Dear design office,

We sell field instruments from a catalogue to crop advisers, agricultural colleges and small farms. They ask for a crop-scouting quadcopter that flies over a field and brings back steady pictures of weeds, pests and poor growth. It does no spraying. We expect to sell 100 a year.

One person carries it to the field in a case measuring 480 × 240 × 150 mm inside. It must go in with its propellers on, and come out ready to fly without tools. Ready to fly, it should weigh no more than 2.5 kg. Our chargers are for 14.8 V packs. We advertise 0.26 hours of hover at about 290 W, with 15% of the charge left. The airframe must take 12 N of lift at each rotor.

The camera is a bought module, 12 × 26 × 22 mm, with two M2 threads 20 mm apart in its back. Camera and steadying gear together may weigh 0.25 kg. It must look ahead and straight down, and keep its picture level while the craft leans. The craft must also sense obstacles ahead and on both sides, its height over the crop, and anything overhead.

Expect 40 °C, dust and morning dew, but no flying in rain. Beginners will land it hard; it should survive that. Users change batteries in the field without tools, and they replace broken propellers themselves, so a wrong one must not fit. We will stock spares.

Materials and labour should stay under €2,400 a craft. We have a small workshop with turning, milling, sheet-metal work, desktop printers and an assembly bench. Outside suppliers offer castings, composites, moulding, powder printing, extrusions, circuit boards, heat treatment, plating and painting.

Kind regards,
Product manager, field instruments

# The design

**What the field asks of it**

Three cases size the structure.

- **Flight:** 12 N at each rotor.
- **Hover:** up to 2.5 kg, or 6.1 N a rotor.
- **Hard landing:** the arms bend until the belly touches. An arm sags about 2.1 mm at 12 N (12 × 192³ / (3 × 1,700 × 8,000)), and the belly stands 22.5 mm up. At 105 N the arm sags about 18 mm and the hinge and frame give the rest, so I take 105 N a foot.

**Getting 740 mm of rotors into a 480 mm case**

The motors stand on a 600 mm diagonal and turn 255 mm propellers. Open, the craft sweeps 639 × 737 mm.

| Choice | Alternative | Why it loses |
|---|---|---|
| Arms fold sideways on upright pins | Arms unplug | Twelve motor contacts at up to 17 A, handled in dust |
| Front hinges 50 mm above the rear ones | All at one height | The folded rear motors would strike the front arms |
| Camera steadied on three axes | Camera fixed to the hull | A 15° lean moves the picture 2.7 m from 10 m up |
| Battery slides in at the tail | Battery on top | It would take the satellite receiver's clear view |
| Powder-printed shells | Moulded shells | Six tools at an assumed €10,000 add €600 a craft in the first year |

The front arms swing 110° aft and the rear ones 125° forward. With the blades turned along the arms, the craft measures about 423 × 202 × 128 mm.

The battery behind the centre balances the camera at the nose: 0.59 kg × 55 mm against 0.25 kg × 168 mm. The other masses settle the rest.

**Lift and power**

At 12 N the propeller needs about 0.2 N m at 8,500 rpm, or 178 W at the shaft. The ideal for this disc is 117 W. An 800 rpm/V motor would run at 11,840 rpm unloaded on 14.8 V, so 8,500 rpm leaves voltage in hand.

| Drive | Needs | Has |
|---|---|---|
| Rotor, hover at 5,600 rpm | 0.087 N m; 0.10 N m at 2.5 kg | 0.12 N m rated |
| Rotor, full thrust | 0.2 N m, about 17 A | 0.2 N m peak; 40 A controller channel |
| Camera axis, 0.25 kg set 5 mm off | 0.012 N m | 0.03 N m rated |

Each motor runs on two 4 × 9 × 4 bearings. The battery connector carries 60 A only briefly, so the flight controller holds the total to 57 A. By estimate that gives 44 N, twice the weight.

The pack holds 14.8 V × 6 Ah = 89 Wh. A second pack would add 0.59 kg and break the mass limit.

Each bell has a driver 5 mm high, with two flats for one direction of rotation and three for the other. A wrong propeller cannot seat: it rests on the driver, and as the thread stands only 4.8 mm above a seated hub, the nut finds none. A 1.5 mm driver would leave it 3.3 mm. The right hub, 9.8 mm tall, takes the driver in and is centred by 2.3 mm of ground shaft above it. Thread hands are chosen so that drag tightens every nut.

**A hinge that locks itself**

Thrust puts 12 N × 192 mm = 2.3 N m on a rear hinge. Bushes about 18 mm apart turn that into 128 N each. A hard landing raises it to 1,120 N.

A separate catch can be forgotten, so a spring and two face cams hold the arm. The spring presses with 34 N/mm × 2.7 mm = 92 N. On 45° ramps at 5.7 mm radius, with a 12° friction angle, it drives the arm home with about 0.3 N m and holds it with 0.8 N m. The motor's reaction is only 0.2 N m.

One aluminium clevis design serves all four corners. Of the pieces inside the hinge, only the cams differ between front and rear.

Every clevis is tied at both ends. The frame is one 1.9 mm sheet that lies on the rear clevises and steps up under the front ones. The heat spreader ties the rear pair below, and the nose plate ties the front pair above. Ears on the nose plate reach the hull's flanks, so thrust cannot tip the front hinges back.

The motor leads run round the hub and through a lined window in the clevis.

**Materials at 100 a year**

| Pieces | Material | Process and what it asks |
|---|---|---|
| Shells, arms, legs, battery case | PA12 | Powder printing; 1.6 mm shell walls, inserts for machine screws, reamed hinge bores |
| Frame, heat spreader, nose and gimbal plates | Aluminium 5052-H32 | Laser cutting; only the frame is bent, twice |
| Clevises, motor bases and bells, camera arms | Aluminium 6061-T6 | Milling or turning; inside corners take the cutter's radius |
| Hinge pins, motor shafts | Stainless 303 | Turning, then grinding at the fits |
| Cams and followers | Stainless 420 | Turning, milling, hardening; the cams' journals are ground |
| Hinge bushes | Phosphor bronze | Turning |
| Propellers | PC | Moulding; the trailing edge is trimmed to 0.5 mm |

Printed arms are less stiff than carbon tubes, but beam, hinge drum, motor seat and wire channel come as one piece. Propellers justify two moulds because they are sold as spares and need a smooth, repeatable blade.

Bought units include the stators and magnet rings, speed controller, image computer, radio, satellite receiver, cameras, rangefinders, camera motors and cells. The power board, flight controller, lamp boards and gauge board are our own.

**Seeing, cooling and wiring**

Six small cameras look out: two ahead and two on each side. One rangefinder looks up and one down. The survey camera tilts from 45° up to 130° down and rolls ±45°. Its leads pass through the hollow motor shafts.

A 30 mm fan draws filtered air in behind the bow and blows it along the boards. At 1 litre a second, 15 W warms that air by 13 K. The speed controller and image computer press soft pads onto the heat spreader.

**Putting it together and keeping it flying**

1. Build each arm aside, with motor, leg, lamp and hinge.
2. Fit the rear arms and belly boards into the lower shell while it is open, and plug the boards.
3. Add the frame, front arms and battery tray.
4. Slide in the nose plate with its camera, then close the covers.
5. Fit the belly pan, then the propellers, and last the pack.

The pack comes out by two sprung finger latches. The motor leads have no plug at the hinge, so changing an arm means opening the hull. I accept that to keep the hinge small.

**Check against the brief**

| Target | Verdict |
|---|---|
| Case 480 × 240 × 150 mm, no tools | Met: about 423 × 202 × 128 mm, and an arm swings out by hand at about 6 N (1.2 N m / 0.192 m) |
| 2.5 kg | To be weighed: planned at 2.0 kg, but the pieces add up to about 2.2 kg before wires |
| 14.8 V | Met: four cells × 3.7 V. Whether the buyer's chargers fit the pack's XT60I socket has to be asked |
| 0.26 h at 290 W | Missed by the sum, and to be flown. 89 Wh × 0.85 / 290 W gives 0.26 h at about 2.1 kg; at 2.2 kg it is 0.24 h, and at 2.5 kg it falls to about 0.20 h. Thinner shells and lighter cells of equal charge must bring the wired craft to 2.1 kg; how far each can go has to be worked out, as the cells must still give 57 A and the shells still take hard landings |
| 12 N at each rotor | To be load-tested; a rear rotor rises about 2.1 mm and a front one 1.8 mm as the arm bends, and more as the hinge gives |
| Camera and steadying gear, 0.25 kg | To be weighed; the torque suffices |
| Camera module, two M2 threads 20 mm apart | Met: 12 × 26 × 22 mm in a room of 27 × 33 × 30 mm, on two screws 20 mm apart; the threads' depth, drawn as 5 mm, is to be confirmed |
| View ahead and down, level picture | Travel met: 45° up to 130° down spans 0° and 90° with a 15° lean either way, and roll has ±45°; steadiness to be tested |
| Obstacles, height, overhead | Sensors fitted; detection to be tested. The lower rangefinder reaches 8 m, so height over the crop from 10 m up needs one of longer range |
| 40 °C, dust, dew | To be tested. Hinges and motors are not sealed, and at 40 mA a lamp lit without a break may near 110 °C in still, hot air. Resistors on the lamp boards therefore set 13 mA, a third of that, which by estimate holds the lamps near 63 °C (40 + 70 / 3); their heat on a full pack, at 4 × 4.2 = 16.8 V, and their brightness by day have to be tested |
| Hard landings | To be tested. The printed hub bears about 30 MPa, and the hinge pin comes near the yield of soft 303, so its bar must be cold-drawn, which yields higher. The camera must look ahead to land: pointed straight down, its hood hangs 16 mm over the ground, lower than the belly. So below 2 m the flight controller turns it ahead by itself and holds the descent to 1 m/s: from 130° down, at 120° a second, the turn takes 1.1 s, or 1.1 m. Pictures straight down are taken from higher up. Even then its housing is only 3 mm higher than the belly (42 − 33 / 2 − 22.5) and hangs on soft dampers, so hard and nose-first landings must show whether it stays clear |
| Battery change without tools | Latches met: each slides 3.5 mm by finger and holds the tail's wall by 2.9 mm (38.4 − 35.5). The pull against plug and pads has to be measured |
| Wrong propeller must not fit | Met by the sum: the driver lifts a wrong hub 5 mm, and only 4.8 mm of thread stands above a seated one, so the nut catches nothing; as the thread's end is chamfered by 0.6 mm, tolerances have 0.8 mm before full thread. The right hub is hollowed for 5.3 of its 9.8 mm, and must be tested for strength at full speed. Users change a propeller by one nut, with a 13 mm spanner |
| €2,400 | Not costed; pieces, bought units and labour must be priced before release. Untooled shells, one clevis design and bought electronics serve it |

The model below doesn't have the thinner shells, the lighter cells and the lower rangefinder of longer range yet. The weight holds up its release, because the hover time is advertised; so do the tests of the propeller's hub and of the lamps' heat, because people could be hurt, and of hard landings, because beginners will land it hard.

design.py (build123d, millimetres) builds the pieces and their assembly, and ends with product, the parts list, where each made piece names the folder of its shop programs. Its other words: bodies: what moves as one, the first standing still; joins: how the copies of a body hold; joints: a tree, each at 0 in the pose drawn; stops: copies that meet at the end of a range; followers: pushed along until they touch; springs: their two ends; cables: drawn only; order: each copy with the way it comes from, and how far; show: about six seconds of the product at work; bends: pressed aside as the other moves; yearly: how many are made in a year; spec: the ratings, loads, sizes and flows of such a product; drives: what moves each axis; tools: tool points with their payload; balances: it walks, flies, swims or balances. Part 1 of 4:

FILE: design.py
"""A folding quadcopter that scouts crops. X points to the nose, Y to the left, Z up."""

import bisect
import functools
import itertools
import math

from build123d import *


# ---- Axes
FRONT_MOTOR, REAR_MOTOR = (192, 241), (-192, 219)
FRONT_PIVOT, REAR_PIVOT = (121, 72), (-86, 59)
FRONT_FOLD, REAR_FOLD = 110, 125  # front arms swing aft, rear arms forward
FRONT_Z, REAR_Z = 76, 26  # undersides of the clevises: the folded rear motors pass under the front arms
BLADE_ANGLES = (-35.5, 35.5, 36, -43.5)  # front left, front right, rear left, rear right
GIMBAL_X, GIMBAL_Z = 168, 42  # where pan, roll and tilt cross

WALL, SEAM_GAP = 1.6, 0.2
TAIL_X, FASCIA_X, HORN_X = -127, 151, 85
BELLY_Z, CHIN_Z, RIM_Z = 22.5, 72, 103.5
# x, half width, height of the seam, crown, fullness of the dome
DECK = ((TAIL_X, 40, 84, 105.5, 4.5), (-125.5, 43.5, 84.1, 107, 4), (-123, 46.5, 84.4, 108.2, 3.7), (-120, 49, 84.7, 109, 3.5),
        (-116, 51.5, 85, 109.6, 3.3), (-110, 54, 85.6, 110.2, 3.2), (-100, 56.4, 86.5, 111, 3.1), (-85, 58.2, 88, 112.3, 3),
        (-69, 59.6, 89.6, 113.6, 2.8), (-47, 61.5, 92, 115, 2.5), (-26, 62.7, 94.3, 116, 2.3), (7, 64.3, 98, 116.5, 2.2),
        (35, 65.7, 101, 116.5, 2.2), (52, 67, 102.6, 116, 2.2), (68, 68, RIM_Z, 115.5, 2.2), (HORN_X, 66, RIM_Z, 115, 2.2),
        (104, 62, RIM_Z, 115, 2.2), (121, 65, RIM_Z, 115, 2.2), (140, 73, RIM_Z, 115, 2.2), (FASCIA_X, 73, RIM_Z, 115, 2.2),
        (160, 67, RIM_Z, 115, 2.2), (172, 55, RIM_Z, 115, 2.2), (185, 44.5, RIM_Z, 115, 2.2), (194, 34, RIM_Z, 115, 2.2), (199, 22, RIM_Z, 115, 2.2))
# x, belly, then the corners of the side (half width, height): top of the keel, foot of the flank; then the height of the flank's top
HULL = ((TAIL_X, 36, 46, 45, 53, 50, 73), (-125.5, 30, 56, 41, 63, 47, 74), (-123, 26, 62, 38, 68, 46, 74.5), (-120, 24, 65, 36, 70.7, 45, 75),
        (-116, 22.8, 67, 35, 72.8, 45, 75), (-110, BELLY_Z, 68, 34, 74.4, 45, 74.5), (-100, BELLY_Z, 68, 34, 75, 45, 73), (-88, BELLY_Z, 65, 35, 74.5, 46, 70),
        (-78, BELLY_Z, 53, 45, 72.9, 49, 68), (-69, BELLY_Z, 46, 52, 70.2, 53, 67), (-60, BELLY_Z, 45, 55, 66.8, 56, 68), (-50, BELLY_Z, 44, 59, 63, 60, 73),
        (-35, BELLY_Z, 43, 65, 61, 66, 81), (-10, BELLY_Z, 40, 70, 60.5, 71, 87), (20, BELLY_Z, 36.5, 71, 60.5, CHIN_Z, 91), (58, BELLY_Z, 36, 71.5, 60.5, CHIN_Z, 96),
        (70, 26, 35.5, CHIN_Z, 60, CHIN_Z, 97), (82, 37, 35, CHIN_Z, 59, CHIN_Z, 97), (93, 54, 34, CHIN_Z, 58, CHIN_Z, 97), (103, 67, 34, CHIN_Z, 58, CHIN_Z, 97),
        (114, CHIN_Z, 42, CHIN_Z, 61, CHIN_Z, 96), (128, CHIN_Z, 58, CHIN_Z, 68, CHIN_Z, 94), (141, CHIN_Z, 60, CHIN_Z, 72, CHIN_Z, 94), (FASCIA_X, 78, 54, 78, 72, 78, 96),
        (160, 82, 46, 82, 66.5, 82, 97), (172, 83, 35, 83, 54.5, 83, 98), (185, 84, 26, 84, 44, 84, 98), (194, 86, 17, 86, 33.5, 86, 99), (199, 89, 8, 89, 21.7, 89, 99))
# x, half width, height of the rim, crown, fullness
CANOPY = ((-48.3, 1.5, 117.3, 117.8, 2), (-47.5, 4, 117.3, 118.6, 2.1), (-46, 6.7, 117.4, 119.6, 2.2), (-41, 11.8, 117.5, 121.6, 2.5), (-32.5, 18.1, 117.6, 125, 2.8),
          (-30, 19.8, 117.6, 125.2, 2.9), (-8, 32, 117, 126, 2.9), (9, 41, 116, 126.7, 2.9), (26, 49.2, 114.9, 127.1, 2.9), (43, 57, 113.4, 127.4, 2.9), (61, 64.6, 111.6, 127.6, 2.9),
          (78, 70.8, 107.6, 127.6, 2.8), (91, 75.3, 105.7, 127.5, 2.8), (108, 80.3, 105.7, 127, 2.8), (121, 83.3, 105.7, 126.3, 2.8), (133, 85.5, 105.7, 125.3, 2.8),
          (141, 86.3, 105.7, 124.5, 2.7), (144, 84.9, 105.7, 124.2, 2.7), (154, 76.3, 105.7, 123, 2.8), (165, 67, 105.7, 121.5, 2.9), (177, 56.4, 105.7, 119.5, 3),
          (189, 44.5, 105.7, 117, 3), (196, 36.5, 105.7, 115.2, 3), (203, 28, 105.7, 113, 3.1), (207.5, 23.4, 105.7, 111, 3.3), (210, 21.4, 105.7, 109.3, 3.5), (211, 15, 105.7, 107, 3.5))
SKIRT = 2  # under the canopy's rim
CHEVRON = ((-26, 69), (-33, 61.2), (-48.5, 46.5), (-62.5, 31), (-72.5, 13), (-75.5, 0))  # seam of tail cover and upper shell
# Sideways camera pods: x, height, radius, y of the face
REAR_POD, MID_POD, POD_BLEND = (-84, 97.5, 9.5, 64.7), (7, 101, 8.5, 65.5), 3
FRONT_POD = (174, 59.2, 93, 8.7)  # x of the face, y, height, radius
EYE_D, EYE_SUNK = 8, 1  # lens barrel of an obstacle camera
WINDOW_X, WINDOW_L, WINDOW_W, LENS_PITCH, LENS_D, LENS_RING = 96, 25.6, 13, 12.6, 9.6, (12.2, 0.5)
WINDOW_Z, BEZEL_T = 126.6, 1  # top of the bezel
SONDE_X, SONDE_DEPTH, SONDE_HOLES = 52, 9, 37  # the lower rangefinder

# ---- Shell fastenings
BOSS_D, WELL_D = 7, 5.6
SEAT_T, TAIL_SEAT, CANOPY_SEAT, UNDERCOVER_SEAT = 2, 1.8, 4, 2.2  # what the screws pass through
COVER_SCREWS = ((-51, 50, 88), (-14, 52, 92), (52, 51, 99))  # x, y, height of the joint; the first boss lies wholly behind the chevron seam
NOSE_SCREW = (172, 40, RIM_Z)
TAIL_SCREW = (-122.5, 33.5, 89)
CANOPY_SCREWS = ((-24, 0, 116.6), (38, 41, 115.6), (38, -41, 115.6))
TRAY_SCREWS = ((-58, 33), (-12, 33))
DECK_SCREW, BELLY_SCREWS = (120, 28), ((-7, 18), (-104, 27))
PAN_SCREWS, PAN_X, PAN_Y = ((-26, 27.6, 27), (66, 14, 31)), (-115.5, 71.5), 28.5  # the belly pan: screws, ends, half width
USB_C, PORT = (8.94, 3.26), (14, 8)  # the USB-C standard's socket, and a window in the tail for its plug
FAN, FAN_X, FAN_LEAN, FAN_SEAT = (30, 6), 89, 57, 3  # behind the bow: size, thickness; its seat lies so far under the skin
FAN_HOLES, FAN_HOLE_D = 24, 3.2  # the plain holes of a standard 30 mm fan, for through screws and nuts
VENT_W, VENT_PITCH, TAIL_VENTS, MESH_T = 2.6, 4.2, (11, 11, 47), 0.3  # slots in the tail: count, length, height
SADDLE_X = 92
TIE_SCREWS = ((145, 44), (159, 44))  # into the lower shell, into the fascia
FLANK_SCREW, FLANK_EAR = (113, 52.5), 4  # ties the nose plate to the flank behind each front hinge, so that thrust can't tip the hinges back; from it to the plate's edge
WING_WAYS = (12, 12, 24, 24)  # lengths of the ways through the hinge pockets' backs; the front ones end short of the tie screws' posts
TAP_PILOT, INSERT_D = 1.7, 3.5
RIBS = (-32, 30, 72)  # of the flanks

EAR_R, JAW_T, JAW_GAP = 15, 3, 21
CLEVIS_H = JAW_GAP + 2 * JAW_T
STOP_U, BACK_U, BACK_V = 12.5, 20.5, 10.5  # from the pin to the stop face and to the back; half width of the back
BACK_MID = -(STOP_U + BACK_U) / 2
CLEVIS_SCREWS = tuple((BACK_MID, v) for v in (-8, 0, 8))
CLEVIS_TAP, CLEVIS_DRILL, EAR_EDGE = 7.5, 9, 0.8
WIRE_WINDOW = (10.4, 14, 5)  # width, height, corner
LINER_WALL, CHEEK_R, CHEEK_GAP = 1, 6, 5.8  # in the window, the leads slide between two round cheeks
PIN_D, PIN_HEAD, PIN_SEAT = 5, (10, 1.2), (5.04, 4.4)  # the head carries the cam, which is pressed on the seat: diameter, length
PIN_TAP, PIN_DRILL, PIN_SCREW = 7.5, 9, (6, 6.9, 0.6)  # a flanged M3 screw in the pin's end bears on the upper jaw: length, flange, its thickness
FLANGE_D, FLANGE_T, END_PLAY = 19.4, 0.8, 0.2  # the spring holds the upper flange on its jaw, so the play lies under the lower one
HUB_H, EYE_R = JAW_GAP - 2 * FLANGE_T, STOP_U - 0.3  # an arm's lower eye has a wall of 4.2, and bears 31 MPa when a hard landing, 105 N a foot, brings the belly down
CAM_D, CAM_H, CAM_RELIEF = 14, 6.8, (13.4, 0.5)  # the cam is the lower trunnion, in a reamed bore of the jaw
CAM_FLANGE, CAM_FLATS = (18.6, 1.2), 15
CAM_POCKET = (CAM_FLATS + 0.06, CAM_FLANGE[0] + 0.6, 2.5, CAM_FLANGE[1] + 0.1)  # keys the flats: width, length, corner, depth
LOBE_BORE, LOBE_H, LOBE_RAMP, LOBE_CREST = 9, 1.8, 18, 14  # helical ramps that slope 45 degrees; the angles of a ramp and of the follower's crest
LOBE_FLOOR = LOBE_H + 0.2  # of the recess between the cam's lobes
CAM_REACH = 12  # the ramps draw an arm home from so many degrees short of either stop, and press it on the stop
CAM_LIFT = LOBE_H * CAM_REACH / LOBE_RAMP
FOLLOWER_D, FOLLOWER_T, FOLLOWER_H, FOLLOWER_BORE = 13.8, 1.2, 8.4, 5.2  # it passes through the cam bush
KEY_SLOTS = ((45, 4.2), (135, 5.4))  # across the follower: angle, width. The wide keys don't enter the narrow slot, so the lobes can't stand crosswise
KEY_PLAY, KEY_R = 0.15, 5.6  # the hub's four keys reach in to this radius
CAM_BUSH, PIN_BUSH = (16, 3), (13.5, 4.2)  # outside diameter, length in the hub
SPRING_CUP = (10.6, 1.3)  # bore of follower and pin bush; the bush's floor from its flange
FOLLOWER_Z = CAM_H + LOBE_H - CAM_LIFT - JAW_T - FLANGE_T
KEY_FOOT, KEY_TOP = (FOLLOWER_Z + CAM_LIFT + z + 0.3 for z in (FOLLOWER_T, FOLLOWER_H))
# 34 N/mm in stainless wire (G = 70 GPa): 92 N at a stop, 133 N on the crest, where the wire bears 590 MPa (770 with Wahl's factor) and a fifth of the travel is left.
# Greased, the cams close an arm with 0.33 N m and hold it with 0.8, against 0.2 from its motor, and let it go at 1.2 N m
SPRING_D, SPRING_WIRE, SPRING_COILS, SPRING_FREE = 10.2, 1.7, 3.5, 16
SPRING_FITTED = round(HUB_H - SPRING_CUP[1] - FOLLOWER_Z - FOLLOWER_T, 2)
WIRE_RING, WIRE_GAP = (8.7, 12.6, 4.2, 15.2), 4.5  # the wires' way round the hub: radii, floor, roof; beside them the drum ends so far short of the stop
DRUM_END = 6  # on the other side its wall ends blunt, 1.4 thick, so far from the middle of the folded arm's stop
CHANNEL_X, CHANNEL_MOUTH = 10.5, 8.5  # the beam's channel begins so far from the pin; its mouth cuts that wall's other end back to 1.2 thick, so far off the beam's axis
COLLAR_R, COLLAR_H = (15.4, 18), 1.3  # on a front arm's root, round the ear

# ---- Arms: x from the pivot, right edge, left edge, top, right bevel, left bevel (left arms)
FRONT_BEAM = ((4, -9.4, 14.2, 19.1, 2, 6), (18, -9.5, 13, 19.1, 2, 5), (31, -9.6, 11.9, 19, 2.1, 4), (55, -9.8, 10.2, 18.6, 2.2, 2.9), (80, -10, 9.4, 18, 2.2, 2.4), (115, -10.2, 8.4, 17, 2.2, 2.2))
REAR_BEAM = ((4, -10.7, 8.9, 19.1, 2.2, 2.2), (31, -10.7, 8.8, 19, 2.2, 2.2), (80, -10.5, 8.3, 18.9, 2.2, 2.2), (125, -10.3, 7.9, 18, 2.2, 2.2))
# the flare and the motor pad, x from the motor
ARM_TIP = ((-42, -10.3, 7.9, 16, 2.2, 2.2), (-33, -11, 8.3, 15.8, 2.5, 2.4), (-26, -12.6, 10.2, 14, 2.8, 2.8), (-19, -15.2, 13.6, 11.4, 2.6, 2.6), (-12, -17.5, 16.8, 10, 2, 2), (-6, -18.7, 18.5, 10, 1.2, 1.2))
PAD_R, PAD_H, SEAT_Z = 19, 8.5, 3.5
ARM_SIDE, ARM_SKIN = 2.4, (4.1, 2.3)  # flanks; roof and floor at the root and at the tip: about 2 mm of sag at 12 N
SEAT_RELIEF = 8.2  # clears the clip, and backs the lower bearing
LEAD_ROOF = 1.2  # of the pad's rim, over the motor's leads
LAMP_X, LAMP_Y, LAMP_SUNK = -70, -1.2, 0.5  # under the arm, from the motor
LAMP_HOLES, LAMP_SIZE, LAMP_WAY = (-14, 24), (60, 9, 1), (-35, 5)  # the hole for its lead: place, diameter
LAMP_LEDS, LAMP_PLUG, LAMP_LENS = (-3, 5, 13), -26.6, (26, 6.4, 1)
UNDERCOVER, UNDERCOVER_X, UNDERCOVER_WALL = (73, 13, 5.2), -3, 1
FOOT_D, FOOT_T, SOLE_H = 37, 3.5, 3
# A motor screw clamps leg and arm at whatever thickness they are sintered: 400 N at 0.25 N m, 14 MPa under its plain washer.
# Its wave washer is then flat, and follows 0.4 of creep
MOTOR_SCREW, MOTOR_WASHER = 12, (7, 0.5)  # length; diameter and thickness of each washer
LEG_POCKET, ANTENNA, ANTENNA_Z = (8, 5.6), (5, 0.8, 45), -58

# ---- Motor
MOTOR_HOLES = tuple((round(r * math.cos(math.radians(a)), 3), round(r * math.sin(math.radians(a)), 3)) for r, a in ((12.5, 45), (9.5, 135), (12.5, 225), (9.5, 315)))  # M3 on a 19 x 25 cross
BASE_D, BASE_T, TUBE_D, TUBE_H, LIP_D, LIP_T = 33, 4.5, 12, 18.3, 7.8, 0.8
BASE_VENT_D, BASE_VENT_R, BASE_NOTCH = 6.4, 11.6, (8, 9.5)  # notch: width, and how near it comes to the axis
MOTOR_VENTS = ((BASE_VENT_R, 0), (0, BASE_VENT_R), (0, -BASE_VENT_R))  # through base, arm and leg
STATOR_D, STATOR_Z, STATOR_H, STATOR_STEP = 30, 7, 12, 14
BEARING, BEARING_LAND, RACEWAY = (4, 9, 4), 5.6, (4.9, 1.4, 2.6)  # 684; its inner ring's outside, and the groove in it: diameter, heights
BEARING_SEAT, JOURNAL_D = BEARING[1] - 0.01, BEARING[0] - 0.01  # a light press in the base; the shaft slides in by hand
WAVE_WASHER, WAVE_GAP = (4.1, 5.6, 0.12, 0.7), 0.5  # preloads both bearings: bore, outside, strip, free height; as fitted
BELL_D, RING_BORE, RING_Z, BELL_Z, BELL_STEP, BELL_TOP, BELL_EDGE = 37, 34.6, 6.5, 21.6, 23.2, 25, 0.7
BELL_HUB_D, BELL_HUB_Z, BELL_DISH = 11, 19.5, 0.6  # the spokes lie so far under the rim
DRIVER, DRIVER_FLATS = (10, 4, 5), {1: 2, -1: 3}  # diameter, axis to a flat, height; flats for each hand, so that no propeller seats on the wrong motor: its hub is held up past the thread's end
SPOKE_W, SPOKE_SLOT, VENT_R, VENT_CORNER = 7, 2.6, (7.5, 15.6), 1.7
STUD_D, SHAFT_TOP, SHAFT_END, SHAFT_THREAD, CLIP_GROOVE = 6, 39.6, -1.7, 5.1, (3.2, 0.65)
SHAFT_STEP, SHAFT_COLLAR, SHAFT_SEAT, SHAFT_LAND, THREAD_RELIEF = 5.6, (7.5, 0.8), 6.02, 5.98, (4.6, 1.6)  # the propeller's reamed bore sits on the land
PROP_HUB_D, PROP_HUB_H, BLADE_Z = 16, 9.8, 3.5  # the blades' middle lies so far over the hub's foot
NUT_D, NUT_AF, NUT_H, NUT_RIM = 14.4, 13, 6.7, 3.7  # tapped through; tightened to 1 N m, which puts 7 MPa on the hub
PELLET_D, PELLET_Z, PELLET_SQUEEZE = 2.5, 2.2, 0.2  # a nylon pellet locks the nut: its hole, its height, its interference
# radius, one edge, the other edge, blade angle, thickness. The angles give 12 N for 0.2 N m at 8,500 rpm
BLADE = ((3.5, -7, 7, 0, 6.2), (12, -5.7, 6.9, 12, 4.6), (20, -5.6, 8.7, 19, 4.1), (35, -7.3, 11.8, 22, 3.3), (46, -8.5, 15, 20, 2.8), (57, -9.5, 17, 18.5, 2.5), (69, -10, 17.5, 17.5, 2.3),
         (80, -10, 17, 16, 2.1), (92, -9.3, 15.5, 15, 1.9), (103, -8, 13, 13.5, 1.7), (115, -6.3, 9, 12.5, 1.5), (127.5, -3.3, 3.3, 11, 1.3))
BLADE_EDGE, BLADE_CREST, CAMBER = 0.5, 0.3, 0.035  # an aerofoil with a round nose: its trailing edge, and the share of the chord at which it is thickest
BLADE_ROOT = 24  # from this radius inward the trailing edge swells, and the blade flows into the hub

# ---- Frame and ties, of aluminium sheet
FRAME_T, PLATE_T, BEND_R = 1.9, 1.52, 2
FRAME_Z, TIE_Z, RISER_X = REAR_Z + CLEVIS_H, FRONT_Z + CLEVIS_H, 78
FRAME_W, WING_V, PLATE_CORNER = 50, 11.5, 3.4
WING_U, CATCH_U = -STOP_U - 0.5, -PIN_HEAD[0] / 2 - 0.5  # a wing lies on each clevis's back; the one under it reaches on under the cam's flange, and holds it if the pin's screw is lost
STANDOFF_D, STANDOFF_H, CLEAR_M3 = 4.2, 6, 3.4

# ---- Boards: centre x, size, hole pitch
STACK = (30.5, 30.5)  # the standard stack pattern, M3
ESC_X, ESC_SIZE, PHASE_Y = 19, (46, 55), 25
PILOT_X, PILOT_SIZE, GROMMET = -32, (46, 46), (6.5, 5, 2)  # grommet: flange, neck, height of a flange
GROMMET_SLEEVE = (4, 0.5)  # the screw seats on it: diameter, thickness of its foot
COMPUTER_X, COMPUTER_SIZE, COMPUTER_HOLES = -85, (55, 40), (48, 33)
POWER_X, POWER_SIZE, POWER_HOLES = 46, (54, 52), (42, 40)
RADIO_X, RADIO_SIZE, RADIO_HOLES = 103, (32, 40), (24, 32)
STEER_X, STEER_SIZE, STEER_HOLES = 140, (28, 34), (20, 26)  # gimbal controller
GNSS_X, GNSS_Z, GNSS_SIZE, GNSS_HOLES = 50, 118, 38, 32
BOARD_T, GAP_PAD, SINK_GAP = 1.6, (22, 22, 2), 1.5  # each gap pad is squeezed to the gap between the heat spreader and its board's sink
STACK_Z, POWER_Z = REAR_Z - PLATE_T + STANDOFF_H, FRAME_Z + STANDOFF_H
RADIO_Z, STEER_Z = FRONT_Z - FRAME_T + STANDOFF_H, TIE_Z + STANDOFF_H
PILOT_Z = STACK_Z + GROMMET_SLEEVE[1] + GROMMET[2]
# Sockets, from the middle of their boards
PILOT_SOCKETS = {"esc": (19.5, -4), "ground range": (19.5, 6.5), "computer": (-19.5, -5), "power": (-19.5, 5),
                 "gnss": (5, 19.5), "sky range": (-5.5, 19.5), "radio": (5, -19.5), "gimbal": (-5, -19.5)}
POWER_SOCKETS = {"lamp 1": (12, 22.5), "lamp 2": (12, -22.5), "lamp 3": (-12, 22.5), "lamp 4": (-12, -22.5),
                 "pilot": (0, 22), "computer": (0, -22), "gimbal": (23, 10), "radio": (23, -10), "fan": (23, 0)}
ESC_LEADS, CAMERA_SOCKETS = (12, 3.6), (17, 13, 9, 5)
FEED_X, FEED_Z = 11, 8  # mouth and axis of the speed controller's XT60

CAP_W, CAP_H, CAP_EDGE, CAP_CROWN = 84, 48, 2.8, 5.8
PACK_W, PACK_H, PACK_WALL, PACK_Z, PACK_NOSE, PACK_PLAY = 54, 44, 1.4, 56.6, 18, 0.25
TRAY_T, TRAY_HOOPS, HOOP_T = 1.5, (-109, -46, 14), 3
PACK_PAD, PAD_Y, PAD_GAP = (7, 10, 3), 19, 2  # four foam pads, squeezed to the gap, press the pack on the tray's floor with 28 N
PACK_BACK = TAIL_X - 0.3
CELL, CELL_X = (115, 50, 9.5), -116  # the stack has 8% of room to swell
LATCH_Z, LATCH_H, LATCH_T, LATCH_Y, LATCH_REACH, LATCH_TRAVEL, LATCH_TAB = 68, 19.4, 8, 35, (8, 38.4), 3.5, (13, 17)
LATCH_PLAY, LATCH_WEB = 0.25, 4  # in its channel; half the web between the channels
LATCH_GAP, LATCH_LAND = 0.8, 0.5  # room behind the tail's wall, so that every pack latches in every hull; the flat on the nose's tip
FINGER_H, FINGER_WALL, HOOK = 16, 1.5, 2  # each latch is a cup for a fingertip, 12 deep, with a hook to pull on
LATCH_SPRING = (4.5, 0.45, 11.5, 15.5)  # outside, wire, fitted, free
CAP_SCREWS = ((21.5, 90), (-21.5, 90), (0, 62), (0, 74))
GAUGE_ROOM, GAUGE_Z, GAUGE_FLOOR = (34, 19.2), 89.6, 4.3  # in the case's back, and so deep in the cap
GAUGE_SIZE, GAUGE_HOLES, GAUGE_LEDS = (29, 15), ((-11.5, -2), (11.5, -2)), tuple((x, 5) for x in (-6, -2, 2, 6))
GAUGE_SOCKET, GAUGE_PLUG = (0, -2), (4.6, 1.5)  # a side-entry JST SH on the board's back, mouth up; mated, its cores leave so far above it and off the board
BUTTON, BUTTON_AT, BUTTON_GAP, SWITCH_H, LIGHT_PIPE = (7, 10.4, 0.5), (0, -2), 0.3, 5.1, (2, 6)  # button: diameter, flange, its thickness
PLUG_W, PLUG_H, PLUG_L, PLUG_PINS = 15.5, 8.2, 16.35, 7.2  # the XT60I standard: an XT60 with a third contact, for the pack's data
DATA_PIN, DATA_RISE, DATA_LEG = 0.9, 1.8, -3.65  # that contact: diameter, height over the axis; its leg, from the power pads
PLUG_X, PLUG_Z = PACK_NOSE + 0.2 + PLUG_L, POWER_Z + BOARD_T + PLUG_H / 2
SOCKET_L, SOCKET_FLANGE, SOCKET_FLOAT, SOCKET_PLAY = 8, (22, 2), 0.5, 0.2  # the socket floats every way in the lid, so that the plug carries no weight
KEEPER, KEEPER_SCREW = (7, 35, 11.4), 14.5
GUARD_X = 3  # the protection board

# ---- Gimbal
DAMPER_PITCH, DAMPER_H, DAMPER_HOLE, DAMPER_LIP = (32, 52), 8.5, 6, 1.5
DROP_PIN, DROP_WASHER, DROP_SLACK = (2, 9, 1, 18), (9.8, 0.3), 1.5  # through two dampers, and clear of the plates until one tears out: diameter, head, its thickness, length
SERVO_D, SERVO_H, SERVO_BORE, SERVO_BASE, SERVO_HOLES = 28, 14, 5, 4, 16  # gimbal motor, four M2 on a circle at each end
YOKE_T, YOKE_W, YOKE_EDGE, YOKE_CORNER, LEAD_HOLE = 3, 18, 0.5, 3.4, 6
YAW_LEAD_Z, ROLL_LEAD_X = 16.5, -18.3  # holes for the leads
ROLL_FACE, TILT_FACE = -28, 11.5  # faces of the roll and tilt rotors, from the gimbal's centre
PAN_FACE = TIE_Z - DAMPER_H - PLATE_T - SERVO_H - GIMBAL_Z
CAMERA_Y, CAMERA_X, CAMERA_H, HOOD = -7.5, (-15, 15), 33, (24, 26)  # lens axis, housing, hood diameter and reach
CRADLE_T = 2.5
CAMERA_BODY, CAMERA_BARREL, CAMERA_SCREWS = (12, 26, 22), 14, ((-10.2, 11.6), (10.2, -11.6))
MODULE_HOLES, MODULE_TAP, BRIDGE_T, BRIDGE_H = (-10, 10), 5, 4, 6.8  # two M2 in the module's back hold it on a bridge of the cradle
SERVO_SCREWS = tuple((i * SERVO_HOLES / 8 ** 0.5, j * SERVO_HOLES / 8 ** 0.5) for i in (1, -1) for j in (1, -1))

CMIN = (Align.CENTER, Align.CENTER, Align.MIN)
CMAX = (Align.CENTER, Align.CENTER, Align.MAX)
SIDES = (1, -1)


def heading(pivot, motor):
    return math.degrees(math.atan2(motor[1] - pivot[1], motor[0] - pivot[0]))


FRONT_L, REAR_L = math.dist(FRONT_PIVOT, FRONT_MOTOR), math.dist(REAR_PIVOT, REAR_MOTOR)
FRONT_OPEN, REAR_OPEN = heading(FRONT_PIVOT, FRONT_MOTOR), heading(REAR_PIVOT, REAR_MOTOR)
HUB_Z = JAW_T + FLANGE_T
# A clevis looks at the middle of its arm's swing. In the order front left, front right, rear left, rear right:
CLEVIS_AT = [Location((p[0], s * p[1], z), (0, 0, s * a)) for p, z, a in ((FRONT_PIVOT, FRONT_Z, FRONT_OPEN + FRONT_FOLD / 2), (REAR_PIVOT, REAR_Z, REAR_OPEN - REAR_FOLD / 2)) for s in SIDES]
SWINGS = (FRONT_FOLD, -FRONT_FOLD, -REAR_FOLD, REAR_FOLD)
ARM_AT = [at * Location((0, 0, HUB_Z), (0, 0, -swing / 2)) for at, swing in zip(CLEVIS_AT, SWINGS)]
TIP_AT = [at * Pos(length, 0, 0) for at, length in zip(ARM_AT, (FRONT_L, FRONT_L, REAR_L, REAR_L))]
MOTOR_AT = [at * Pos(0, 0, SEAT_Z) for at in TIP_AT]
ROTOR_AT = [Location(at.position, (0, 0, a)) for at, a in zip(MOTOR_AT, BLADE_ANGLES)]


def spot(at, x=0, y=0, z=0):
    """A point of a placed piece, in the product's frame."""
    return tuple((at * Pos(x, y, z)).position)


def pairs(*points):
    """Each point, and its twin on the right side."""
    return [(p[0], s * p[1], *p[2:]) for p in points for s in SIDES]


def corners(x, pitch):
    return [(x + i * pitch[0] / 2, j * pitch[1] / 2) for i in SIDES for j in SIDES]


def clevis_holes(*which):
    return [spot(CLEVIS_AT[k], u, v)[:2] for k in which for u, v in CLEVIS_SCREWS]


def block(x, y, z, mode=Mode.ADD):
    """A box between two values on each axis."""
    with Locations((min(x), min(y), min(z))):
        Box(abs(x[1] - x[0]), abs(y[1] - y[0]), abs(z[1] - z[0]), align=(Align.MIN,) * 3, mode=mode)


def posts(points, d, z0, z1, mode=Mode.ADD):
    """Upright cylinders between two heights."""
    with Locations(*[(p[0], p[1], min(z0, z1)) for p in points]):
        Cylinder(d / 2, abs(z1 - z0), align=CMIN, mode=mode)


def bores(points, d, z0, z1):
    posts(points, d, z0, z1, Mode.SUBTRACT)


# ---- Lofted bodies


@functools.cache
def faired(rows, count):
    """Rows at even steps, on curves that pass through the given ones and never overshoot them."""
    steps = [math.hypot(b[0] - a[0], max(abs(v - u) for u, v in zip(a[1:], b[1:]))) for a, b in zip(rows, rows[1:])]
    rates = [[(v - u) / h for u, v in zip(a, b)] for a, b, h in zip(rows, rows[1:], steps)]
    slopes = [rates[0], *([2 * p * q / (p + q) if p * q > 0 else 0 for p, q in zip(a, b)] for a, b in zip(rates, rates[1:])), rates[-1]]
    out = []
    for i in range(count):
        s, k = i * sum(steps) / (count - 1), 0
        while k < len(steps) - 1 and s > steps[k]:
            s, k = s - steps[k], k + 1
        t, h = s / steps[k], steps[k]
        out.append(tuple((1 + 2 * t) * (1 - t) ** 2 * a + t * (1 - t) ** 2 * h * p + t * t * (3 - 2 * t) * b + t * t * (t - 1) * h * q
                         for a, b, p, q in zip(rows[k], rows[k + 1], slopes[k], slopes[k + 1])))
    return out


def row_at(rows, x):
    """The faired row at x, without its x."""
    fine = faired(rows, 400)
    a, b = next(((a, b) for a, b in zip(fine, fine[1:]) if b[0] >= x), fine[-2:])
    return tuple(u + (v - u) * (x - a[0]) / (b[0] - a[0]) for u, v in zip(a[1:], b[1:]))


def stations(rows, count, start, end):
    """Where a loft has its sections: close together where the shape turns fast."""
    return [start, *(r[0] for r in faired(rows, count) if start + 0.4 < r[0] < end - 1.5), end]


def arch(half, rim, crown, fullness):
    """One side of a dome's section, from the crown to the rim."""
    ways = [(math.sin(k * math.pi / 24), math.cos(k * math.pi / 24)) for k in range(13)]
    return [(half * s / (r := (s ** fullness + abs(c) ** fullness) ** (1 / fullness)), rim + (crown - rim) * c / r) for s, c in ways]


def deck_side(x):
    half, seam, crown, fullness = row_at(DECK, x)
    return arch(half, seam + SEAM_GAP, crown, fullness)


def canopy_side(x):
    return arch(*row_at(CANOPY, x))


@functools.cache
def hull_side(x):
    """One side of the hull's section, from the keel's middle to the seam: a polygon whose corners are rounded away."""
    half, seam = row_at(DECK, x)[:2]
    belly, keel, keel_top, flank, flank_foot, flank_top = row_at(HULL, x)
    knots = [(0, belly), (0.48 * keel, belly), (0.95 * keel, belly), (keel, keel_top), (flank, flank_foot), (flank, flank_top), (half, min(seam - 3, flank_top + 10)), (half, seam)]
    mids = [knots[0], *(((a[0] + b[0]) / 2, (a[1] + b[1]) / 2) for a, b in zip(knots[1:-2], knots[2:-1])), knots[-1]]
    fine = [tuple((1 - t) ** 2 * p + 2 * t * (1 - t) * q + t * t * r for p, q, r in zip(a, c, b))
            for a, c, b in zip(mids, knots[1:], mids[1:]) for t in (k / 24 for k in range(24))] + [knots[-1]]
    run = [0, *itertools.accumulate(map(math.dist, fine, fine[1:]))]
    side = []
    for share in (k / 24 for k in range(24)):
        s = run[-1] * share * (1.3 - 0.3 * share)  # the flat of the belly needs fewer points
        k = bisect.bisect(run, s) - 1
        side.append(tuple(p + (q - p) * (s - run[k]) / (run[k + 1] - run[k]) for p, q in zip(fine[k], fine[k + 1])))
    return side + [knots[-1]]


def inset(side, x, wall, turn, past=0.0):
    """The section at x, moved in by wall square to the surface. turn: 1 if it runs from the keel up, -1 from the crown down."""
    here, behind, ahead = side(x), side(x - 0.2), side(x + 0.2)
    out = []
    for k, (y, z) in enumerate(here):
        a, b = here[max(k - 1, 0)], here[min(k + 1, len(here) - 1)]
        way = Vector(1, 0) if k == 0 else Vector(0, turn) if k == len(here) - 1 else (Vector(b) - Vector(a)).normalized()
        normal = Vector(-way.Y, way.X) * turn
        reach = wall * min(math.hypot(1, (Vector(ahead[k]) - Vector(behind[k])).dot(normal) / 0.4), 1.9)
        if turn > 0:  # where the hull rounds into its flat tail, the wall keeps its thickness along X
            reach = max(reach, (Vector(side(x - wall)[k]) - Vector(y, z)).dot(normal))
        out.append((y + normal.X * reach, z + normal.Y * reach + (turn * past if k == len(here) - 1 else 0)))
    return out


def section(x, side, foot=None):
    """A closed outline across X from one side of it; foot: a point (y, z) to which its edge runs on."""
    points = [Vector(x, -y, z) for y, z in side[:0:-1]] + [Vector(x, y, z) for y, z in side]
    ends = [points[-1], *([Vector(x, s * foot[0], foot[1]) for s in SIDES] if foot else []), points[0]]
    return Wire([Edge.make_spline(points, parameters=list(range(len(points)))), *(Edge.make_line(a, b) for a, b in zip(ends, ends[1:]))])


@functools.cache
def hull(start, end, wall=0.0):
    """The body under the seam; with wall, the room in it, which reaches past the seam."""
    sides = {x: inset(hull_side, x, wall, 1, 0.8 * bool(wall)) for x in stations(HULL, 64, start, end)}
    return Solid.make_loft([section(x, s, (s[-1][0], s[-1][1] + 6) if wall else None) for x, s in sides.items()])


@functools.cache
def dome(start, end, wall=0.0):
    """The body over the seam; with wall, the room in it, which reaches past the seam."""
    sides = {x: inset(deck_side, x, wall, -1, 0.8 * bool(wall)) for x in stations(DECK, 70, start, end)}
    return Solid.make_loft([section(x, s, (s[-1][0], s[-1][1] - 6) if wall else None) for x, s in sides.items()])


@functools.cache
def shield(wall=0.0):
    """The canopy's body; with wall, the room in it."""
    start, end = (CANOPY[0][0] + 3.5 * wall, CANOPY[-1][0] - 2.5 * wall)
    places = stations(CANOPY, 90, start, end) if wall else [r[0] for r in faired(CANOPY, 90)]
    sides = {x: inset(canopy_side, x, wall, -1) for x in places}
    return Solid.make_loft([section(x, s, (s[-1][0] - 0.5, s[-1][1] - SKIRT - wall)) for x, s in sides.items()])


# ---- Shells: sintered PA12, painted


@functools.cache
def clevis_outline(grow=0.0):
    """The clevis in plan: its round ear, and two tangents to its back."""
    lean = math.atan2(BACK_V, -BACK_U) - math.acos(EAR_R / math.hypot(BACK_U, BACK_V))
    touch = (EAR_R * math.cos(lean), EAR_R * math.sin(lean))
    with BuildSketch() as plan:
        with BuildLine():
            Polyline(touch, (-BACK_U, BACK_V), (-BACK_U, -BACK_V), (touch[0], -touch[1]))
            ThreePointArc((touch[0], -touch[1]), (EAR_R, 0), touch)
        make_face()
        fillet(plan.vertices().group_by(Axis.X)[0], 2)
        if grow:
            offset(amount=grow)
    return plan.sketch


@functools.cache
def hinge_pocket(swing, wall=0.0):
    """The room that a clevis and its swinging arm take from the hull, in the clevis's frame; with wall, what lines it."""
    opening, closing = (10.2, 11.4) if abs(swing) == REAR_FOLD else (10.4, 15.2)
    sign, reach = math.copysign(1, swing), 46
    with BuildSketch() as plan:
        add(clevis_outline(0.6 + wall))
        for turn, wide in ((-swing / 2, -sign * (opening + wall)), (swing / 2, sign * (closing + wall))):
            with Locations(Rot(0, 0, turn) * Pos(reach / 2, wide / 2)):
                Rectangle(reach, abs(wide))
        Polygon((0, 0), *((reach * math.cos(a), reach * math.sin(a)) for a in (math.radians(abs(swing) / 2 * k) for k in (-1, 0, 1))), align=None)
    floor = PLATE_T if abs(swing) == REAR_FOLD else FRAME_T
    with BuildPart() as pocket:
        extrude(plan.sketch.moved(Pos(0, 0, -8 - wall)), CLEVIS_H + 11 + 2 * wall, dir=(0, 0, 1))
        if not wall:  # the hull's floor goes on under the clevis's back
            block((-BACK_U - 12, 2 - STOP_U), (-20, 20), (-9, -floor), Mode.SUBTRACT)
    return pocket.part


def chevron(start, end, half=80):
    """A prism along the seam of tail cover and upper shell, between two shifts along X."""
    line = [*CHEVRON, *((x, -y) for x, y in CHEVRON[-2::-1])]
    with BuildPart() as prism:
        with BuildSketch(Plane.XY.offset(CHIN_Z)):
            with BuildLine():
                edges = [Spline(*((x + shift, y) for x, y in line)) for shift in (start, end)]
                for t in (0, 1):
                    Line(edges[0] @ t, edges[1] @ t)
            make_face()
            Rectangle(400, 2 * half, mode=Mode.INTERSECT)
        extrude(amount=60, dir=(0, 0, 1))
    return prism.part


def pod_at(pod, side):
    """The face of a sideways pod, with Z outward."""
    return Location((pod[0], side * pod[3], pod[1]), (-90 * side, 0, 0))


def nose_pod_at(side):
    return Location((FRONT_POD[0], side * FRONT_POD[1], FRONT_POD[2]), (0, 90, 0))


def deck_y(x, z):
    """The dome's half width at a height."""
    half, seam, crown, fullness = row_at(DECK, x)
    return half * (1 - (max(z - seam - SEAM_GAP, 0) / (crown - seam - SEAM_GAP)) ** fullness) ** (1 / fullness)


def side_pods(pod, length):
    """A barrel on each side, whose root is blended into the dome from seam to seam."""
    x, z, radius, face = pod
    start = math.asin((row_at(DECK, x + radius)[1] + 2 * SEAM_GAP - z) / (radius + POD_BLEND))
    with BuildPart() as pods:
        for s in SIDES:
            sections = []
            for a in (start + (math.pi - 2 * start) * k / 16 for k in range(17)):
                def point(r, out, most=face - 0.2):
                    u, w = x + r * math.cos(a), z + r * math.sin(a)
                    return Vector(u, s * min(deck_y(u, w) + out, most), w)
                root = point(radius - 0.1, 0)
                reach = POD_BLEND / (point(radius + 0.9, 0) - root).length
                top, toe = point(radius - 0.1, POD_BLEND), point(radius + reach, -0.15)
                sunk = [p - Vector(0, s * 0.6, 0) for p in (toe, root)]
                sections.append(Wire([Edge.make_bezier(top, root, toe), *Wire.make_polygon((toe, *sunk, top), close=False).edges()]))
            add(Solid.make_loft(sections))
            with Locations(pod_at(pod, s)):
                Cylinder(radius, length, align=CMAX)
    return pods.part


def eye_seats(places, length):
    """What obstacle cameras take out of their pods: a bore for the barrel, and room for the board."""
    with Locations(*places):
        Cylinder(EYE_D / 2 + 0.1, 2 * EYE_SUNK + 14)
        with Locations((0, 0, -EYE_SUNK - 7)):
            Box(10.6, 10.6, length - EYE_SUNK - 7, align=CMAX)


def wells(points):
    """What screws from below take out of a shell: a well up to the seat, and the hole through it."""
    for x, y, z in points:
        posts([(x, y)], WELL_D, z - 45, z - SEAT_T)
        posts([(x, y)], 2.9, z - SEAT_T, z + 1)


def cover_bosses(points, room):
    """Bosses for inserts, from the joint up into a cover's wall."""
    with BuildPart() as bosses:
        for x, y, z in points:
            posts([(x, y)], BOSS_D, z, z + 30)
        add(room, mode=Mode.INTERSECT)
        for x, y, z in points:
            bores([(x, y)], INSERT_D, z, z + 6)
    return bosses.part


def sonde_pad(at):
    """Pad and screw bosses for a rangefinder; at: the face of its bezel, with Z outward."""
    with Locations(at):
        with Locations((0, 0, -0.1)):
            Box(WINDOW_W + 4, WINDOW_L + 4, 2.6, align=CMAX)
        with Locations(*pairs((0, SONDE_HOLES / 2, -0.3))):
            Cylinder(2.75, SONDE_DEPTH - 0.3, align=CMAX)


def sonde_holes(at):
    """What a rangefinder takes out of its pad: the bezel's recess, the lenses' window and two pilot holes."""
    with Locations(*[at * Pos(p) for p in pairs((0, SONDE_HOLES / 2, -SONDE_DEPTH))]):
        Cylinder(TAP_PILOT / 2, 6.5, align=CMIN)
    for grow, depth in ((0.3, BEZEL_T), (-2, 4)):
        with BuildSketch() as slot:
            SlotOverall(WINDOW_L + grow, WINDOW_W + grow, rotation=90)
        extrude(slot.sketch.moved(at * Pos(0, 0, -depth)), depth + 3)


UPPER_SONDE_AT, LOWER_SONDE_AT = Pos(WINDOW_X, 0, WINDOW_Z), Location((SONDE_X, 0, BELLY_Z + 0.6), (180, 0, 0))


def lap_lip(start, end, side):
    """The lip of the lap joint, which stands up inside the covers."""
    profile = ((1.1, -0.5), (WALL + 0.6, -0.5), (WALL + 0.6, 1.8), (WALL + 1.7, 1.8), (WALL + 1.7, -1.9), (1.1, -1.9))
    rows = [(x, *row_at(DECK, x)[:2]) for x in (start + (end - start) * k / 5 for k in range(6))]
    return Solid.make_loft([Wire.make_polygon([(x, side * (half - deep), seam + up) for deep, up in profile]) for x, half, seam in rows])


HULL_END = FASCIA_X - SEAM_GAP / 2
FAN_AT = Location((FAN_X, 0, row_at(HULL, FAN_X)[0]), (0, -FAN_LEAN, 0)) * Pos(0, 0, FAN_SEAT)  # its seat, with Z inward
FAN_SCREWS, PORT_Z = corners(0, (FAN_HOLES,) * 2), STACK_Z + BOARD_T + USB_C[1] / 2


def pan_room(grow=0.0):
    """What the belly pan takes of the hull: all under the heat spreader and its boards, which go in through it."""
    (tail, bow), (middle, front) = PAN_X, PAN_SCREWS
    side = [(tail, 34), *(spot(CLEVIS_AT[2], -6, s * (WING_V + 1.5))[:2] for s in SIDES), (-74, PAN_Y), (bow, PAN_Y)]
    with BuildSketch() as plan:
        Polygon(*((x, -y) for x, y in side), *side[::-1], align=None)
        fillet(plan.vertices(), 3)
        with Locations(*pairs(middle[:2])):
            Circle(WELL_D / 2 + 1.4)
        if grow:
            offset(amount=grow)
    with BuildPart() as room:
        extrude(plan.sketch, front[2], dir=(0, 0, 1))
        block((tail - 5, 0), (-70, 70), (middle[2], front[2]), Mode.SUBTRACT)
    return room.part


def lead_saddle(x, post, prong, floor, side):
    """A fork in which a motor's leads are bedded in silicone, so that folding pulls on no plug."""
    block((x - 2, x + 2), (side * prong, side * post), (floor - 1.5, floor))
    block((x - 2, x + 2), (side * prong, side * (prong + 1.4)), (floor, floor + 8))


def nut_nooks(wall=0.0):
    """Room under the chin for the rear propellers' nuts, when the arms are folded."""
    x, y, _ = spot(ARM_AT[2] * Rot(0, 0, SWINGS[2]), REAR_L)
    with BuildSketch(Plane.XY.offset(CHIN_Z - 4)) as plan:
        with Locations(*pairs((x, y + 5))):
            SlotCenterToCenter(10, NUT_D + 2 + 2 * wall, rotation=90)
    extrude(plan.sketch, FRONT_Z - CHIN_Z + 4 + wall)

def make_lower_shell():
    lug_x, lug_y, lug_z = TAIL_SCREW
    (mid_x, mid_y, mid_z), (bow_x, bow_y, bow_z) = PAN_SCREWS
    with BuildPart() as fittings:
        add([hinge_pocket(swing, WALL).moved(at) for at, swing in zip(CLEVIS_AT, SWINGS)])
        nut_nooks(WALL)
        for x, y, z in pairs(*COVER_SCREWS):
            posts([(x, y)], WELL_D + 2.6, 50, z)
        posts(pairs(*TRAY_SCREWS), BOSS_D, 20, FRAME_Z)
        posts(pairs(TIE_SCREWS[0], FLANK_SCREW), BOSS_D, 70, TIE_Z)
        posts(pairs(DECK_SCREW), 9, 70, FRONT_Z - FRAME_T)
        for x, s in itertools.product(RIBS, SIDES):
            block((x - 0.6, x + 0.6), (s * 50, s * 80), (50, 88))
        for x, y, z in pairs(*PAN_SCREWS):
            posts([(x, y)], BOSS_D, z, z + 6)
        with Locations(FAN_AT):
            Box(FAN[0] + 2, FAN[0] + 2, 2 * FAN_SEAT, align=CMAX)
        for s in SIDES:
            block((mid_x - 3, mid_x + 3), (s * mid_y, s * 48), (mid_z, mid_z + 6))  # shelves for the pan's inserts
            block((bow_x, bow_x + 16), (s * (bow_y - 3), s * (bow_y + 3)), (bow_z, bow_z + 4.5))
            lead_saddle(TRAY_SCREWS[0][0] - 1, TRAY_SCREWS[0][1], PHASE_Y - 2.7, 33.8, s)
            lead_saddle(SADDLE_X, 33, 27.3, 85.2, s)
            block((SADDLE_X - 2, SADDLE_X + 2), (s * 31.6, s * 35.6), (66, 93.2))
    with BuildPart() as extras:
        add([lap_lip(a, b, s) for a, b in ((-72, -6), (20, 66)) for s in SIDES])
        for s in SIDES:  # lugs for the tail cover
            block((TAIL_X + 1, lug_x + 7), (s * (lug_y - 3.5), s * (lug_y + 3.5)), (77, lug_z - 5.5))
            block((lug_x, lug_x + 7), (s * (lug_y - 3.5), s * (lug_y + 3.5)), (77, lug_z + 3.5))
    with BuildPart() as openings:
        for at, swing, length in zip(CLEVIS_AT, SWINGS, WING_WAYS):
            add(hinge_pocket(swing).moved(at))
            with Locations(at * Pos(1.5 - STOP_U - length / 2, 0, -(PLATE_T if abs(swing) == REAR_FOLD else FRAME_T))):  # way for the frame, the ties and the wires
                Box(length, 2 * WING_V + 1.2, 36, align=CMIN)
        for x, y in pairs(FLANK_SCREW):  # seats for the nose plate's ears
            block((x - FLANK_EAR - 1, x + 3 * FLANK_EAR), (y - 2 * FLANK_EAR, y + 2 * FLANK_EAR), (TIE_Z, RIM_Z + 1))
        nut_nooks()
        add(pan_room(0.3))
        for x, y, z in pairs(*PAN_SCREWS):
            posts([(x, y)], INSERT_D, z - 1, z + 7)
        posts(clevis_holes(0, 1), 6.2, CHIN_Z - 2, FRONT_Z)
        wells(pairs(*COVER_SCREWS))
        posts(pairs(*TRAY_SCREWS), INSERT_D, FRAME_Z - 6.5, FRAME_Z + 1)
        posts(pairs(TIE_SCREWS[0], FLANK_SCREW), INSERT_D, TIE_Z - 6, TIE_Z + 1)
        posts(pairs(DECK_SCREW), CLEAR_M3, CHIN_Z - 5, FRONT_Z)
        with Locations(*[Location(p, (0, 90, 0)) for p in pairs(TAIL_SCREW)]):
            Cylinder(INSERT_D / 2, 8, align=CMIN)
        add(pack_opening())
        with Locations(*[pod_at(MID_POD, s) * Pos(0, 0, 2) for s in SIDES]):
            Cylinder(MID_POD[2] + 0.4, 15, align=CMAX)
        with BuildSketch(Plane.YZ.offset(TAIL_X - 1)):
            with Locations((0, PORT_Z)):
                RectangleRounded(*PORT, 2)
            with Locations((0, TAIL_VENTS[2])), GridLocations(VENT_PITCH, 1, TAIL_VENTS[0], 1):
                SlotOverall(TAIL_VENTS[1], VENT_W, rotation=90)
        extrude(amount=9)
        with BuildSketch(Plane(FAN_AT)):  # the fan draws air in at the bow, and it leaves at the tail
            for y in (k * VENT_PITCH for k in range(-3, 4)):
                with Locations((0, y)):
                    SlotOverall(2 * math.sqrt((FAN[0] / 2 - 1.4) ** 2 - y ** 2), VENT_W)
            with Locations(*FAN_SCREWS):
                Circle(1.45)
        extrude(amount=-2 * FAN_SEAT)
        with Locations(FAN_AT):
            Box(FAN[0] + 1, FAN[0] + 1, FAN[1], align=CMIN)
            with Locations(*[(x, y, -SEAT_T) for x, y in FAN_SCREWS]):
                Cylinder(2.6, 2 * FAN_SEAT, align=CMAX)
    with BuildPart() as shell:
        add(hull(TAIL_X, HULL_END))
        add(hull(TAIL_X + WALL, HULL_END + 3, WALL) - fittings.part, mode=Mode.SUBTRACT)
        add(extras.part)
        add(openings.part, mode=Mode.SUBTRACT)
    return shell.part


def make_belly_pan():
    # Cut from the hull's skin
    with BuildPart() as bosses:
        posts(pairs(*BELLY_SCREWS), 9, 20, REAR_Z - PLATE_T)
        posts(pairs(*PAN_SCREWS), WELL_D + 2.6, 20, 35)
    with BuildPart() as openings:
        add([hinge_pocket(swing).moved(at) for at, swing in zip(CLEVIS_AT[2:], SWINGS[2:])])
        for at in CLEVIS_AT[2:]:  # seats under the heat spreader's wings
            with Locations(at * Pos(-BACK_U - 2.5, 0, -PLATE_T)):
                Box(26, 2 * WING_V + 8, 6, align=CMIN)
        posts(clevis_holes(2, 3), 6.2, BELLY_Z - 2, REAR_Z)
        posts(pairs(*BELLY_SCREWS), CLEAR_M3, BELLY_Z - 2, REAR_Z)
        wells(pairs(*PAN_SCREWS))
        sonde_holes(LOWER_SONDE_AT)
    with BuildPart() as pan:
        add(hull(TAIL_X, HULL_END) & pan_room())
        add(hull(TAIL_X + WALL, HULL_END + 3, WALL) - bosses.part, mode=Mode.SUBTRACT)
        sonde_pad(LOWER_SONDE_AT)
        add(openings.part, mode=Mode.SUBTRACT)
    return pan.part


def pack_opening():
    with BuildPart() as opening:
        block((TAIL_X - 1, TAIL_X + 9), (-PACK_W / 2 - 0.5, PACK_W / 2 + 0.5), (PACK_Z - 0.5, PACK_Z + PACK_H + 0.5))
        block((TAIL_X - 1, TAIL_X + 9), (-LATCH_Y - 0.5, LATCH_Y + 0.5), (LATCH_Z - LATCH_H / 2 - 0.6, LATCH_Z + LATCH_H / 2 + 0.6))
    return opening.part


def make_tail_cover():
    end = CHEVRON[0][0] - 2
    places, screws = [pod_at(REAR_POD, s) for s in SIDES], [Location(p, (0, -90, 0)) for p in pairs(TAIL_SCREW)]
    with BuildPart() as openings:
        add([chevron(-SEAM_GAP, 80), pack_opening()])
        eye_seats(places, 16)
        with Locations(*screws):
            Cylinder(1.45, 8, align=CMIN)
            with Locations((0, 0, TAIL_SEAT)):
                Cylinder(WELL_D / 2, 8, align=CMIN)
    with BuildPart() as cover:
        add(dome(TAIL_X, end))
        add(side_pods(REAR_POD, 20))
        add(dome(TAIL_X + WALL, end + 3, WALL), mode=Mode.SUBTRACT)
        add(cover_bosses(pairs(COVER_SCREWS[0]), dome(TAIL_X + WALL, end, WALL / 2)))
        with Locations(*screws):
            Cylinder(4, TAIL_SCREW[0] - TAIL_X - 0.8, align=CMIN)
        add(openings.part, mode=Mode.SUBTRACT)
    return cover.part


def make_upper_shell():
    start = CHEVRON[-1][0] - 8
    places = [pod_at(MID_POD, s) for s in SIDES]
    with BuildPart() as tongue:  # laps under the tail cover
        add(chevron(-3.5, 2, 42) & dome(start, -20, WALL + 0.4))
        add(chevron(0.7, 3.5, 44) & dome(start, -20, WALL / 2))
        add(dome(start, -20, WALL + 1.6), mode=Mode.SUBTRACT)
    with BuildPart() as fittings:
        add(side_pods(MID_POD, 15))
        block((-20, 30), (-56, 56), (80, MID_POD[1] + 6), Mode.SUBTRACT)
        add(cover_bosses(pairs(*COVER_SCREWS[1:]), dome(start, HORN_X, WALL / 2)))
        for x, y, z in CANOPY_SCREWS:
            posts([(x, y)], 6.4, z - CANOPY_SEAT, z)
    with BuildPart() as openings:
        with BuildSketch(Plane.XY.offset(RIM_Z)) as window:  # under the canopy
            Polygon((-18, 0), (28, -28), (50, -35), (60, -46), (95, -54), (95, 54), (60, 46), (50, 35), (28, 28), align=None)
            fillet(window.vertices(), 4)
        extrude(amount=20)
        eye_seats(places, 18)
        posts(CANOPY_SCREWS, 2.5, RIM_Z, 120)
    with BuildPart() as shell:
        add(dome(start, HORN_X))
        add(dome(start - 2, HORN_X + 3, WALL), mode=Mode.SUBTRACT)
        add(chevron(-80, SEAM_GAP), mode=Mode.SUBTRACT)
        add([tongue.part, fittings.part])
        add(openings.part, mode=Mode.SUBTRACT)
    return shell.part


def make_canopy():
    floor_z = CANOPY[-1][2] - SKIRT
    with BuildPart() as fittings:
        with BuildSketch(Plane.XY.offset(floor_z + 0.3)):  # closes the overhang from below
            with Locations((HORN_X + 7, 0)):
                Rectangle(130, 190, align=(Align.MIN, Align.CENTER))
            side = ((HORN_X, 58), (108, 58), (114, 78), (128, 78), (140, 69), (160, 58), (166, 50), (167, 34), (191, 34), (194, 22))
            Polygon(*((x, -y) for x, y in side), *side[::-1], align=None, mode=Mode.SUBTRACT)
        extrude(amount=1.2)
        posts(corners(GNSS_X, (GNSS_HOLES,) * 2), 5.5, GNSS_Z, 135)
        posts(pairs(NOSE_SCREW), BOSS_D, RIM_Z, 135)
        for x, y, z in CANOPY_SCREWS:
            posts([(x, y)], 5.5, z, 135)
        for x in (76, 122):  # ribs
            block((x - 0.6, x + 0.6), (-60, 60), (121, 135))
        add(shield(WALL / 2), mode=Mode.INTERSECT)
        sonde_pad(UPPER_SONDE_AT)
    with BuildPart() as openings:
        posts(pairs(NOSE_SCREW), INSERT_D, RIM_Z - 1, RIM_Z + 6)
        posts(corners(GNSS_X, (GNSS_HOLES,) * 2), TAP_PILOT, GNSS_Z - 1, GNSS_Z + 6.5)
        for x, y, z in CANOPY_SCREWS:
            posts([(x, y)], TAP_PILOT, z - 1, z + 6.2)
        sonde_holes(UPPER_SONDE_AT)
    with BuildPart() as canopy:
        add(shield())
        add(shield(WALL), mode=Mode.SUBTRACT)
        add(fittings.part)
        add(openings.part, mode=Mode.SUBTRACT)
    return canopy.part


def make_nose_fascia():
    start, end = FASCIA_X + SEAM_GAP / 2, HULL[-1][0]
    face, y, z, radius = FRONT_POD
    with BuildPart() as room:
        add(hull(start - 3, end - WALL, WALL))
        bores(pairs(TIE_SCREWS[1]), BOSS_D, 70, TIE_Z)
        bores(pairs(NOSE_SCREW), WELL_D + 2.6, 70, 115)
    with BuildPart() as openings:
        eye_seats([nose_pod_at(s) for s in SIDES], 20)
        wells(pairs(NOSE_SCREW))
        posts(pairs(TIE_SCREWS[1]), INSERT_D, TIE_Z - 6, TIE_Z + 1)
        posts([(GIMBAL_X, 0)], SERVO_D + 6, 70, 92)  # the pan motor hangs through here
        block((start - 1, GIMBAL_X), (-SERVO_D / 2 - 3, SERVO_D / 2 + 3), (70, 92))
    with BuildPart() as fascia:
        add(hull(start, end))
        for s in SIDES:
            for x, out, wide, high in ((face, 0, radius, radius - 0.01), (start + 1, 2.5, 14, 9.6)):
                with BuildSketch(Plane.YZ.offset(x)):
                    with Locations((s * (y + out), z)):
                        Ellipse(wide, high)
            loft()
        add(room.part, mode=Mode.SUBTRACT)
        add(openings.part, mode=Mode.SUBTRACT)
    return fascia.part


def make_sensor_bezel():
    lenses = pairs((0, LENS_PITCH / 2))
    with BuildPart() as bezel:
        with BuildSketch():
            SlotOverall(WINDOW_L, WINDOW_W, rotation=90)
        extrude(amount=BEZEL_T)
        posts(lenses, LENS_RING[0], 0, BEZEL_T + LENS_RING[1])
        chamfer(bezel.edges().group_by(Axis.Z)[-1], 0.3)
        bores(lenses, LENS_D + 0.4, 0, BEZEL_T + LENS_RING[1])
    return bezel.part


# ---- Arms: closed hollow beams of sintered PA12, painted


def bevelled(x, right, left, floor, top, right_bevel, left_bevel, under):
    """An arm's section: flat on top, with bevelled edges."""
    return Wire.make_polygon([(x, y, z) for y, z in ((right + under, floor), (left - under, floor), (left, floor + under), (left, top - min(left_bevel, 3.5)),
                                                     (left - left_bevel, top), (right + right_bevel, top), (right, top - right_bevel), (right, floor + under))])


def root_collar(rows):
    """A bead across the top of the beam, concentric with the ear."""
    (inner, outer), (right, left, top, right_bevel, left_bevel) = COLLAR_R, row_at(rows, COLLAR_R[0])
    with BuildPart() as collar:
        turned((2 * inner, top - 1), (2 * outer, top - 1), (2 * outer, top), (2 * outer - 2 * COLLAR_H, top + COLLAR_H), (2 * inner, top + COLLAR_H))
        block((0, outer), (right + right_bevel, left - left_bevel - 0.5), (0, HUB_H + 5), Mode.INTERSECT)
    return collar.part
